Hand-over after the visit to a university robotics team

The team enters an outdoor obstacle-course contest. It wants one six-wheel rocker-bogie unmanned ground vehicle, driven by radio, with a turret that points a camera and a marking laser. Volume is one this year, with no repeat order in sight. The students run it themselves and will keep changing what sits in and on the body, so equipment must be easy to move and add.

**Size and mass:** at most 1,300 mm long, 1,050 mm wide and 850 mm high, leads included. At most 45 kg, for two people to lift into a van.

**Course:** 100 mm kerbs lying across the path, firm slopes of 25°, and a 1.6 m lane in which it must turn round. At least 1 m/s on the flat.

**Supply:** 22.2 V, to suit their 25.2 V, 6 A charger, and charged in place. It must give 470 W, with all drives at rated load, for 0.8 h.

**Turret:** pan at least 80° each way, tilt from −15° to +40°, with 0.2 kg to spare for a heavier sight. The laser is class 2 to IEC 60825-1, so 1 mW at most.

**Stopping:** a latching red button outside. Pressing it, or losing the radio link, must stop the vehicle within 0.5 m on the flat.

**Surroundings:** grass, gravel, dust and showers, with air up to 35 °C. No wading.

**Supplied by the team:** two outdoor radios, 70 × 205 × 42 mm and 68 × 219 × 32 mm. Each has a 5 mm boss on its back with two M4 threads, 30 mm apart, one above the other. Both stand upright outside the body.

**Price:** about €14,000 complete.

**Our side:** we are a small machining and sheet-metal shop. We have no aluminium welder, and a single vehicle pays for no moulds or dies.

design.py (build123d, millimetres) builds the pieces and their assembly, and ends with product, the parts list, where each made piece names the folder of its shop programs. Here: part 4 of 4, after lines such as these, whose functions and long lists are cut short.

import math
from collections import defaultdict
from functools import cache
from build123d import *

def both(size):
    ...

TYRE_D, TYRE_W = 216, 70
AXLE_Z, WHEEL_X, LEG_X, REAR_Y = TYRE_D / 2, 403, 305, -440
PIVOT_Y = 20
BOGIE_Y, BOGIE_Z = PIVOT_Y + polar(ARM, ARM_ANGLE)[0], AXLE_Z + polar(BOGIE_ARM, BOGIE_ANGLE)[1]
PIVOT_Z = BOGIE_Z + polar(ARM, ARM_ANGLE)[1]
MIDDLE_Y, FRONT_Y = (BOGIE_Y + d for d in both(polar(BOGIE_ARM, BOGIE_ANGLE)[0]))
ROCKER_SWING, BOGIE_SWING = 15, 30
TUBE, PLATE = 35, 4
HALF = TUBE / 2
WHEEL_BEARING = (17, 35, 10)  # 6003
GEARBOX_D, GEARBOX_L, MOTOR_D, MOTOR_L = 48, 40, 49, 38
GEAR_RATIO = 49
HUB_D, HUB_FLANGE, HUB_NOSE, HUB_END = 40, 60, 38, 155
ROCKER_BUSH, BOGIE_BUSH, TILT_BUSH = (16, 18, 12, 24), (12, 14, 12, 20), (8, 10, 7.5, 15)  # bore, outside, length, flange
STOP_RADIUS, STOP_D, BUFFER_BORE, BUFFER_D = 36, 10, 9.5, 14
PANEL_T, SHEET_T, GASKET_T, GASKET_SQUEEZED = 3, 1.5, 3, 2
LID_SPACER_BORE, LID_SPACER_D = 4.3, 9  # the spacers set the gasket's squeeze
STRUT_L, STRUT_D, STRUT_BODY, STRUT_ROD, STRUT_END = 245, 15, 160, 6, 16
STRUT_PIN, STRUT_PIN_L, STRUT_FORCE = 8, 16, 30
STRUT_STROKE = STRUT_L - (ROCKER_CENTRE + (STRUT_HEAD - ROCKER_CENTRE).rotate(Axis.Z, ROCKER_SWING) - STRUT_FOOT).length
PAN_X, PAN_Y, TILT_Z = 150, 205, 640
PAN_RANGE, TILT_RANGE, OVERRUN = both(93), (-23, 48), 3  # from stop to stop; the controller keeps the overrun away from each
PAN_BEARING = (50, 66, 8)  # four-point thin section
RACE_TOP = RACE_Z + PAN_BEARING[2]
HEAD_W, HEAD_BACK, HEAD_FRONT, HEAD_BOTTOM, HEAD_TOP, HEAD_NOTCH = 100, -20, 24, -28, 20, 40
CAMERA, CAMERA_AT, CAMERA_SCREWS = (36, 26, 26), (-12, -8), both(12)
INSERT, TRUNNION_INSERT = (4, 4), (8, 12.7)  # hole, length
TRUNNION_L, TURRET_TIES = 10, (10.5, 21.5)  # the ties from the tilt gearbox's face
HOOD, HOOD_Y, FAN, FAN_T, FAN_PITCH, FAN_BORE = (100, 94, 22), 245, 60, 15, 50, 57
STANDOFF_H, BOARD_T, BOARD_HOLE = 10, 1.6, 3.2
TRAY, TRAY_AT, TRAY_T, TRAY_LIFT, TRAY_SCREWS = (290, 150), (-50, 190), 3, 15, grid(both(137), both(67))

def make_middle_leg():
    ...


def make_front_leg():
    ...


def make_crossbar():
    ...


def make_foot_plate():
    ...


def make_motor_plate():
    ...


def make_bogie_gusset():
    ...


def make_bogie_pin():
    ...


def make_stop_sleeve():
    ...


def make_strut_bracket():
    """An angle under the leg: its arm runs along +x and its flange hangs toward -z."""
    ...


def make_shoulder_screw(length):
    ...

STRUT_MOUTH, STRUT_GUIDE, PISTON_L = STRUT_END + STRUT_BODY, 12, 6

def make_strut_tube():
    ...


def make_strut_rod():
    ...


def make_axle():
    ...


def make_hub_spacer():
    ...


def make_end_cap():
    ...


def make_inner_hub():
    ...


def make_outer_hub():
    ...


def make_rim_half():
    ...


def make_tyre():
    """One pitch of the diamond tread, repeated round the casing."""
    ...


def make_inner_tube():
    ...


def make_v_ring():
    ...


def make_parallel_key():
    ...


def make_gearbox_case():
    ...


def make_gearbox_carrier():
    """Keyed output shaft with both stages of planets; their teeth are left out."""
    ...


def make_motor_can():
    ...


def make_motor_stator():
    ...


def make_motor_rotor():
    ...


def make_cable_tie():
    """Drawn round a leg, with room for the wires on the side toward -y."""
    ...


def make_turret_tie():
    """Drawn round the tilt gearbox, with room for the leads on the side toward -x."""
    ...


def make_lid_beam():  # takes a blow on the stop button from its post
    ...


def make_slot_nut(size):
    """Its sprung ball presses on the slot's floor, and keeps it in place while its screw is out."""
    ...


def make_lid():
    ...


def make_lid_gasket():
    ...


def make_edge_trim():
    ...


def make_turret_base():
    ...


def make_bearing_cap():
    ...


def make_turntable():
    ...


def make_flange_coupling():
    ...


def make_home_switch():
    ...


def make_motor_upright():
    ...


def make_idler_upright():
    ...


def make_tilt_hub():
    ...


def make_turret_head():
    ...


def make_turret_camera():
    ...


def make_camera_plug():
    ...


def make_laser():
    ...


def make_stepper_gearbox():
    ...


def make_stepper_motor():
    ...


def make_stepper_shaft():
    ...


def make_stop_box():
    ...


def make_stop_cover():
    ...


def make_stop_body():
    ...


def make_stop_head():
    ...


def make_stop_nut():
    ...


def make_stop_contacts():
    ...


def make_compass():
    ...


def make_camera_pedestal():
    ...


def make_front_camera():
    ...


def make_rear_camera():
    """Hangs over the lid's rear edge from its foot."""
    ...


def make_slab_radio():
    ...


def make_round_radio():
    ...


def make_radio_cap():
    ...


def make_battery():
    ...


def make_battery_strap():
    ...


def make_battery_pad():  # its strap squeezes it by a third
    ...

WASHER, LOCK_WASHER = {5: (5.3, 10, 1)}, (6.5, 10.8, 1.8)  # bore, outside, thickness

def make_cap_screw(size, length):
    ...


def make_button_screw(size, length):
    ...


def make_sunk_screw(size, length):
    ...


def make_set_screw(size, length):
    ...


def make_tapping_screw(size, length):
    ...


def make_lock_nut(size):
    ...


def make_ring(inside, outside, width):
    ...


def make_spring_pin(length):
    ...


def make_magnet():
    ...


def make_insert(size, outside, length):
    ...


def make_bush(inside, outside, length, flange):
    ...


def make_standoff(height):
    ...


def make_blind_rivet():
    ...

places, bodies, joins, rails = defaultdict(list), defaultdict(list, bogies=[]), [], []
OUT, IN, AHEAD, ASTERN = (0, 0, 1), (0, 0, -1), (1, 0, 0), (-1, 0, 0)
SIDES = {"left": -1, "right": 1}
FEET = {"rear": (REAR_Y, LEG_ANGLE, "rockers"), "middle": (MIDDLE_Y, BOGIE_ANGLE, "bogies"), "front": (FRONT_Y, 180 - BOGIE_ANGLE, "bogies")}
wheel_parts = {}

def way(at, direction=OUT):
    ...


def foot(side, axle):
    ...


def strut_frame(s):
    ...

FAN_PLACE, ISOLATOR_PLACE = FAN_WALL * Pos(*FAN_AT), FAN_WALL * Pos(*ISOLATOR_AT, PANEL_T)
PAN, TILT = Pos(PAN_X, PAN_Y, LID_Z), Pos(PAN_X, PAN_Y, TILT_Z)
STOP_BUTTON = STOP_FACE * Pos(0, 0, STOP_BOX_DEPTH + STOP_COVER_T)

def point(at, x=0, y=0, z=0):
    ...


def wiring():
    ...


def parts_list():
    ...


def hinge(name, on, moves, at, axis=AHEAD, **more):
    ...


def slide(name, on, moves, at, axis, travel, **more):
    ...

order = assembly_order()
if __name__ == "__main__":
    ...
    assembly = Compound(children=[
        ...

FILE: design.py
        *[at * make_axle() for at in places["Axle"]],  # Axle
        *[at * make_ring(WHEEL_BEARING[0], 22.8, WHEEL_BEARING[2]) for at in places["Wheel bearing inner ring"]],  # Wheel bearing inner ring
        *[at * make_ring(23.3, *WHEEL_BEARING[1:]) for at in places["Wheel bearing outer ring"]],  # Wheel bearing outer ring
        *[at * make_gearbox_carrier() for at in places["Gearbox carrier"]],  # Gearbox carrier
        *[at * make_motor_rotor() for at in places["Motor rotor"]],  # Motor rotor
        *[at * make_motor_can() for at in places["Motor can"]],  # Motor can
        *[at * make_gearbox_case() for at in places["Gearbox case"]],  # Gearbox case
        *[at * make_motor_stator() for at in places["Motor stator"]],  # Motor stator
        *[at * make_motor_plate() for at in places["Motor plate"]],  # Motor plate
        *[at * make_foot_plate() for at in places["Foot plate"]],  # Foot plate
        *[at * make_strut_bracket() for at in places["Strut bracket"]],  # Strut bracket
        *[at * make_bogie_gusset() for at in places["Bogie gusset"]],  # Bogie gusset
        *[at * make_middle_leg() for at in places["Middle leg"]],  # Middle leg
        *[at * make_front_leg() for at in places["Front leg"]],  # Front leg

        *[at * make_stop_sleeve() for at in places["Stop sleeve"]],  # Stop sleeve
        *[at * make_ring(BUFFER_BORE, BUFFER_D, TUBE - 2) for at in places["Stop buffer"]],  # Stop buffer
        *[at * make_bogie_pin() for at in places["Bogie pin"]],  # Bogie pin
        *[at * make_end_cap() for at in places["End cap"]],  # End cap
        *[at * make_ring(*LOCK_WASHER) for at in places["Lock washer"]],  # Lock washer
        *[at * make_crossbar() for at in places["Crossbar"]],  # Crossbar
        *[at * make_blind_rivet() for at in places["Blind rivet"]],  # Blind rivet
        *[at * make_crossbar() for at in places["Front crossbar"]],  # Front crossbar
        *[at * make_strut_tube() for at in places["Strut tube"]],  # Strut tube
        *[at * make_strut_rod() for at in places["Strut rod"]],  # Strut rod
        *[at * make_shoulder_screw(STRUT_PIN_L) for at in places["Shoulder screw"]],  # Shoulder screw
        *[at * make_shoulder_screw(TRUNNION_L) for at in places["Trunnion screw"]],  # Trunnion screw
        *[at * make_cable_tie() for at in places["Cable tie"]],  # Cable tie
        *[at * make_hub_spacer() for at in places["Hub spacer"]],  # Hub spacer
        *[at * make_v_ring() for at in places["V-ring"]],  # V-ring
        *[at * make_tyre() for at in places["Tyre"]],  # Tyre
        *[at * make_inner_tube() for at in places["Inner tube"]],  # Inner tube
        *[at * make_rim_half() for at in places["Rim half"]],  # Rim half
        *[at * make_parallel_key() for at in places["Parallel key"]],  # Parallel key
        *[at * make_inner_hub() for at in places["Inner hub"]],  # Inner hub
        *[at * make_outer_hub() for at in places["Outer hub"]],  # Outer hub
        *[at * make_battery() for at in places["Battery"]],  # Battery
        *[at * make_battery_strap() for at in places["Battery strap"]],  # Battery strap
        *[at * make_battery_pad() for at in places["Battery pad"]],  # Battery pad
        *[at * make_lid() for at in places["Lid"]],  # Lid
        *[at * make_edge_trim() for at in places["Edge trim"]],  # Edge trim
        *[at * make_lid_beam() for at in places["Lid beam"]],  # Lid beam
        *[at * make_stop_cover() for at in places["Stop cover"]],  # Stop cover
        *[at * make_stop_body() for at in places["Stop button body"]],  # Stop button body
        *[at * make_stop_head() for at in places["Stop button head"]],  # Stop button head
        *[at * make_stop_nut() for at in places["Stop button nut"]],  # Stop button nut
        *[at * make_stop_contacts() for at in places["Stop button contacts"]],  # Stop button contacts
        *[at * make_stop_box() for at in places["Stop box"]],  # Stop box
        *[at * make_compass() for at in places["Compass"]],  # Compass
        *[at * make_camera_pedestal() for at in places["Camera pedestal"]],  # Camera pedestal
        *[at * make_front_camera() for at in places["Front camera"]],  # Front camera
        *[at * make_turret_base() for at in places["Turret base"]],  # Turret base
        *[at * make_turntable() for at in places["Turntable"]],  # Turntable
        *[at * make_bearing_cap() for at in places["Bearing cap"]],  # Bearing cap
        *[at * make_flange_coupling() for at in places["Flange coupling"]],  # Flange coupling
        *[at * make_home_switch() for at in places["Home switch"]],  # Home switch
        *[at * make_magnet() for at in places["Magnet"]],  # Magnet
        *[at * make_turret_tie() for at in places["Turret tie"]],  # Turret tie
        *[at * make_turret_head() for at in places["Turret head"]],  # Turret head
        *[at * make_ring(PAN_BEARING[0], 57.8, PAN_BEARING[2]) for at in places["Pan bearing inner ring"]],  # Pan bearing inner ring
        *[at * make_ring(58.2, *PAN_BEARING[1:]) for at in places["Pan bearing outer ring"]],  # Pan bearing outer ring
        *[at * make_stepper_gearbox() for at in places["Stepper gearbox"]],  # Stepper gearbox
        *[at * make_stepper_motor() for at in places["Stepper motor"]],  # Stepper motor
        *[at * make_stepper_shaft() for at in places["Stepper shaft"]],  # Stepper shaft
        *[at * make_tilt_hub() for at in places["Tilt hub"]],  # Tilt hub
        *[at * make_turret_camera() for at in places["Turret camera"]],  # Turret camera
        *[at * make_camera_plug() for at in places["Camera plug"]],  # Camera plug
        *[at * make_laser() for at in places["Laser"]],  # Laser
        *[at * make_idler_upright() for at in places["Idler upright"]],  # Idler upright
        *[at * make_bush(*TILT_BUSH) for at in places["Tilt bush"]],  # Tilt bush
        *[at * make_motor_upright() for at in places["Motor upright"]],  # Motor upright
        *[at * make_rear_camera() for at in places["Rear camera"]],  # Rear camera
        *[at * make_lid_gasket() for at in places["Lid gasket"]],  # Lid gasket
        *[at * make_ring(LID_SPACER_BORE, LID_SPACER_D, GASKET_SQUEEZED) for at in places["Lid spacer"]],  # Lid spacer
        *[at * make_slab_radio() for at in places["Slab radio"]],  # Slab radio
        *[at * make_round_radio() for at in places["Round radio"]],  # Round radio
        *[at * make_radio_cap() for at in places["Radio cap"]],  # Radio cap
        *[at * make_button_screw(3, 6) for at in places["Button screw M3x6"]],  # Button screw M3x6
        *[at * make_button_screw(3, 8) for at in places["Button screw M3x8"]],  # Button screw M3x8
        *[at * make_button_screw(3, 10) for at in places["Button screw M3x10"]],  # Button screw M3x10
        *[at * make_button_screw(4, 16) for at in places["Button screw M4x16"]],  # Button screw M4x16
        *[at * make_button_screw(4, 6) for at in places["Button screw M4x6"]],  # Button screw M4x6
        *[at * make_button_screw(4, 8) for at in places["Button screw M4x8"]],  # Button screw M4x8
        *[at * make_cap_screw(3, 10) for at in places["Cap screw M3x10"]],  # Cap screw M3x10
        *[at * make_cap_screw(4, 25) for at in places["Cap screw M4x25"]],  # Cap screw M4x25
        *[at * make_cap_screw(4, 45) for at in places["Cap screw M4x45"]],  # Cap screw M4x45
        *[at * make_cap_screw(4, 50) for at in places["Cap screw M4x50"]],  # Cap screw M4x50
        *[at * make_cap_screw(5, 12) for at in places["Cap screw M5x12"]],  # Cap screw M5x12
        *[at * make_cap_screw(5, 25) for at in places["Cap screw M5x25"]],  # Cap screw M5x25
        *[at * make_cap_screw(5, 45) for at in places["Cap screw M5x45"]],  # Cap screw M5x45
        *[at * make_cap_screw(5, 50) for at in places["Cap screw M5x50"]],  # Cap screw M5x50
        *[at * make_cap_screw(6, 20) for at in places["Cap screw M6x20"]],  # Cap screw M6x20
        *[at * make_insert(3, *INSERT) for at in places["Insert M3"]],  # Insert M3
        *[at * make_insert(6, *TRUNNION_INSERT) for at in places["Insert M6"]],  # Insert M6
        *[at * make_lock_nut(4) for at in places["Lock nut M4"]],  # Lock nut M4
        *[at * make_lock_nut(5) for at in places["Lock nut M5"]],  # Lock nut M5
        *[at * make_lock_nut(6) for at in places["Lock nut M6"]],  # Lock nut M6
        *[at * make_set_screw(3, 6) for at in places["Set screw M3x6"]],  # Set screw M3x6
        *[at * make_set_screw(4, 8) for at in places["Set screw M4x8"]],  # Set screw M4x8
        *[at * make_slot_nut(4) for at in places["Slot nut M4"]],  # Slot nut M4
        *[at * make_slot_nut(5) for at in places["Slot nut M5"]],  # Slot nut M5
        *[at * make_spring_pin(10) for at in places["Spring pin 4x10"]],  # Spring pin 4x10
        *[at * make_spring_pin(20) for at in places["Spring pin 4x20"]],  # Spring pin 4x20
        *[at * make_spring_pin(35) for at in places["Spring pin 4x35"]],  # Spring pin 4x35
        *[at * make_spring_pin(45) for at in places["Spring pin 4x45"]],  # Spring pin 4x45
        *[at * make_standoff(STANDOFF_H) for at in places["Standoff M3x10"]],  # Standoff M3x10
        *[at * make_standoff(TRAY_LIFT) for at in places["Standoff M3x15"]],  # Standoff M3x15
        *[at * make_sunk_screw(3, 10) for at in places["Sunk screw M3x10"]],  # Sunk screw M3x10
        *[at * make_sunk_screw(3, 12) for at in places["Sunk screw M3x12"]],  # Sunk screw M3x12
        *[at * make_sunk_screw(3, 14) for at in places["Sunk screw M3x14"]],  # Sunk screw M3x14
        *[at * make_sunk_screw(4, 10) for at in places["Sunk screw M4x10"]],  # Sunk screw M4x10
        *[at * make_sunk_screw(4, 14) for at in places["Sunk screw M4x14"]],  # Sunk screw M4x14
        *[at * make_sunk_screw(5, 20) for at in places["Sunk screw M5x20"]],  # Sunk screw M5x20
        *[at * make_tapping_screw(2.9, 13) for at in places["Tapping screw 2.9x13"]],  # Tapping screw 2.9x13
        *[at * make_tapping_screw(3.9, 16) for at in places["Tapping screw 3.9x16"]],  # Tapping screw 3.9x16
        *[at * make_tapping_screw(3.9, 32) for at in places["Tapping screw 3.9x32"]],  # Tapping screw 3.9x32
        *[at * make_ring(*WASHER[5]) for at in places["Washer M5"]],  # Washer M5
    ])

    WHEELS = [(f"{side} {axle}", foot(side, axle), FEET[axle][2]) for side in SIDES for axle in FEET]
    product = {
        "name": "Six-wheel rocker-bogie unmanned ground vehicle",
        "yearly": 1,
        "pieces": parts_list(),
        "bodies": dict(bodies),
        "joins": joins,
        "joints": [
            # The crossbars tie left to right, so each pair of pivots is listed as one axis. They spring only until the far wheel lifts:
            # the rear bar by 7 degrees (120 MPa), the front bar by 12 on a 100 mm step (100 MPa)
            hinge("bogie", "bogies", "rockers", (-LEG_X, BOGIE_Y, BOGIE_Z), range=list(both(BOGIE_SWING)), holds_by="load"),
            # The load is the struts' gas. Its 10 N m keep the body at their extended end on a 35 degree slope (5 N m), and yield to a jolt of 1 g;
            # their stroke ends the swing
            hinge("rocker", "rockers", "body", (-LEG_X, PIVOT_Y, PIVOT_Z), range=[0, ROCKER_SWING], holds_by="load"),
            *[hinge(name + " wheel", link, name + " wheel", point(at)) for name, at, link in WHEELS],
            *[hinge(name + " rotor", link, name + " rotor", point(at, z=-HALF - PLATE - GEARBOX_L)) for name, at, link in WHEELS],
            *[hinge(side + " strut", "body", side + " strut", point(strut_frame(s))) for side, s in SIDES.items()],
            *[slide(side + " strut rod", side + " strut", side + " strut rod", point(strut_frame(s), STRUT_MOUTH), way(strut_frame(s), ASTERN), STRUT_STROKE) for side, s in SIDES.items()],
            hinge("pan", "body", "yoke", point(PAN, z=RACE_TOP), OUT, range=list(PAN_RANGE)),
            hinge("tilt", "yoke", "head", point(TILT), range=list(TILT_RANGE)),
            hinge("fan", "body", "fan rotor", point(FAN_PLACE, z=-FAN_T / 2)),
            slide("stop button", "body", "stop button", point(STOP_BUTTON, z=11), way(STOP_BUTTON, IN), 5),
            slide("isolator", "body", "isolator key", point(ISOLATOR_PLACE, z=4), way(ISOLATOR_PLACE, IN), 2),
        ],
        "loops": [{"between": [side + " strut rod", "rockers"], "at": list(point(strut_frame(s), STRUT_L)), "axis": list(AHEAD)} for side, s in SIDES.items()],
        "stops": [{"joint": "bogie", "at": -BOGIE_SWING, "between": ["Fork plate-1", "Stop buffer-1"]}, {"joint": "bogie", "at": BOGIE_SWING, "between": ["Fork plate-1", "Stop buffer-2"]},
                  *[{"joint": "rocker", "at": at, "between": ["Strut rod-1", "Strut tube-1"]} for at in (0, ROCKER_SWING)],
                  *[{"joint": "pan", "at": at, "between": ["Turntable-1", "Spring pin 4x10-1"]} for at in PAN_RANGE],
                  *[{"joint": "tilt", "at": at, "between": ["Turret head-1", "Spring pin 4x20-1"]} for at in TILT_RANGE]],
        "couples": [{"follows": name + " rotor", "drive": name + " wheel", "ratio": GEAR_RATIO, "between": [parts["rotor"], parts["carrier"]], "unit": True} for name, parts in wheel_parts.items()],
        "drives": [*[{"joint": name + " wheel", "by": [parts["can"], parts["rotor"]], "rated": 4, "peak": 10, "speed": 660} for name, parts in wheel_parts.items()],
                   *[{"joint": joint, "by": [f"Stepper gearbox-{k}", f"Stepper shaft-{k}"], "rated": 2, "peak": 2.7, "speed": 180} for k, joint in ((1, "pan"), (2, "tilt"))],
                   {"joint": "fan", "by": ["Fan frame-1", "Fan rotor-1"], "rated": 0.002, "peak": 0.004, "speed": 25200}],
        "rolls": {"along": [0, 1, 0], "wheels": [[name + " wheel", parts["tyre"]] for name, parts in wheel_parts.items()]},
        # The camera and the laser are drawn; the payload is what a heavier sight may add.
        "tools": [{"on": "Turret head-1", "at": list(point(TILT, 0, HEAD_FRONT, CAMERA_AT[1])), "payload_kg": 0.2}],
        # Battery rail, 22.2 V, 50 A fuse, then the isolator: feeds the contactor and, through a 7.5 A fuse beside the isolator, the control board.
        # Charging, 25.2 V 6 A for 3 h with the isolator off: the capped socket in the right side, through its own 7.5 A fuse to the main fuse.
        # Drive rail, 22.2 V, 21 A rated and 48 A peak, behind the contactor: the power board's three 20 A fuses feed the dual drivers, and a 5 A fuse the turret's converter.
        # The shunt regulator, behind a 10 A fuse, holds this rail to 26.4 V and takes up to 170 W downhill when the pack takes no charge.
        # Wheel motors, 3.5 A rated and 8 A peak: left driver for left rear and middle, right driver likewise, centre driver for both front; three phases and a Hall lead each.
        # Brakes: each motor's phases pass a relay on its side's brake board, which shorts them whenever its coil is dead. That gives 1.6 N m a wheel for each rad/s:
        # a stop from full speed in about 0.15 m, and 0.1 to 0.2 m/s of creep on a 20 degree ramp, so the vehicle stays off slopes until each motor has a spring brake.
        # Turret rail, 24 V 2.5 A from the first converter: the control board's two stepper drivers (pan, tilt) and, through 5 V and a switch, the laser, which has the only JST PH plug.
        # Home switches, 5 V: one lead each to the control board. Pan and tilt run to them whenever the turret rail comes back, before the laser may light.
        # Radio rail, 24 V 0.6 A from the second converter, by the computer's two Ethernet leads. Computer rail, 12 V 2 A from the third; the three cameras hang on its USB.
        # Control board, 5 V 0.2 A from its own regulator: microcontroller, RS-485 to the drivers, compass; its fan plug gives 22.2 V 0.07 A.
        # Stop circuit, 22.2 V 0.23 A: control board, the button's closed contact, the coils of the contactor and the six brake relays side by side, and back to the switch that opens on link loss. Its lead has the control board's only Mini-Fit plug.
        "cables": wiring(),
        # Screws in tapped metal and in slot nuts, but for the lid's, take thread-locker, of a grade that spares acrylic; the turret's base, the stop post, the lid's rails and the cameras' feet are bedded on silicone
        "order": order,
        "show": [{"move": {"roll": 500, "fan": 1440}, "seconds": 1.2}, {"move": {"roll": 600, "bogie": -8.5, "rocker": 5}, "seconds": 0.4}, {"move": {"roll": 800, "rocker": 0}, "seconds": 0.6},
                 {"move": {"roll": 1000, "bogie": 0}, "seconds": 0.9}, {"move": {"pan": 70, "tilt": 35}, "seconds": 0.9}, {"move": {"pan": -60, "tilt": -10}, "seconds": 1.1},
                 {"move": {"pan": 0, "tilt": 10}, "seconds": 0.7}, {"move": {"stop button": 5}, "seconds": 0.3}],
        "spec": {"size": [2 * (LEG_X + HUB_END), round(FRONT_Y - REAR_Y + TYRE_D), TILT_Z + HEAD_TOP], "grams": 37000, "volts": 22.2, "watts": 470, "run_hours": 0.8},
    }
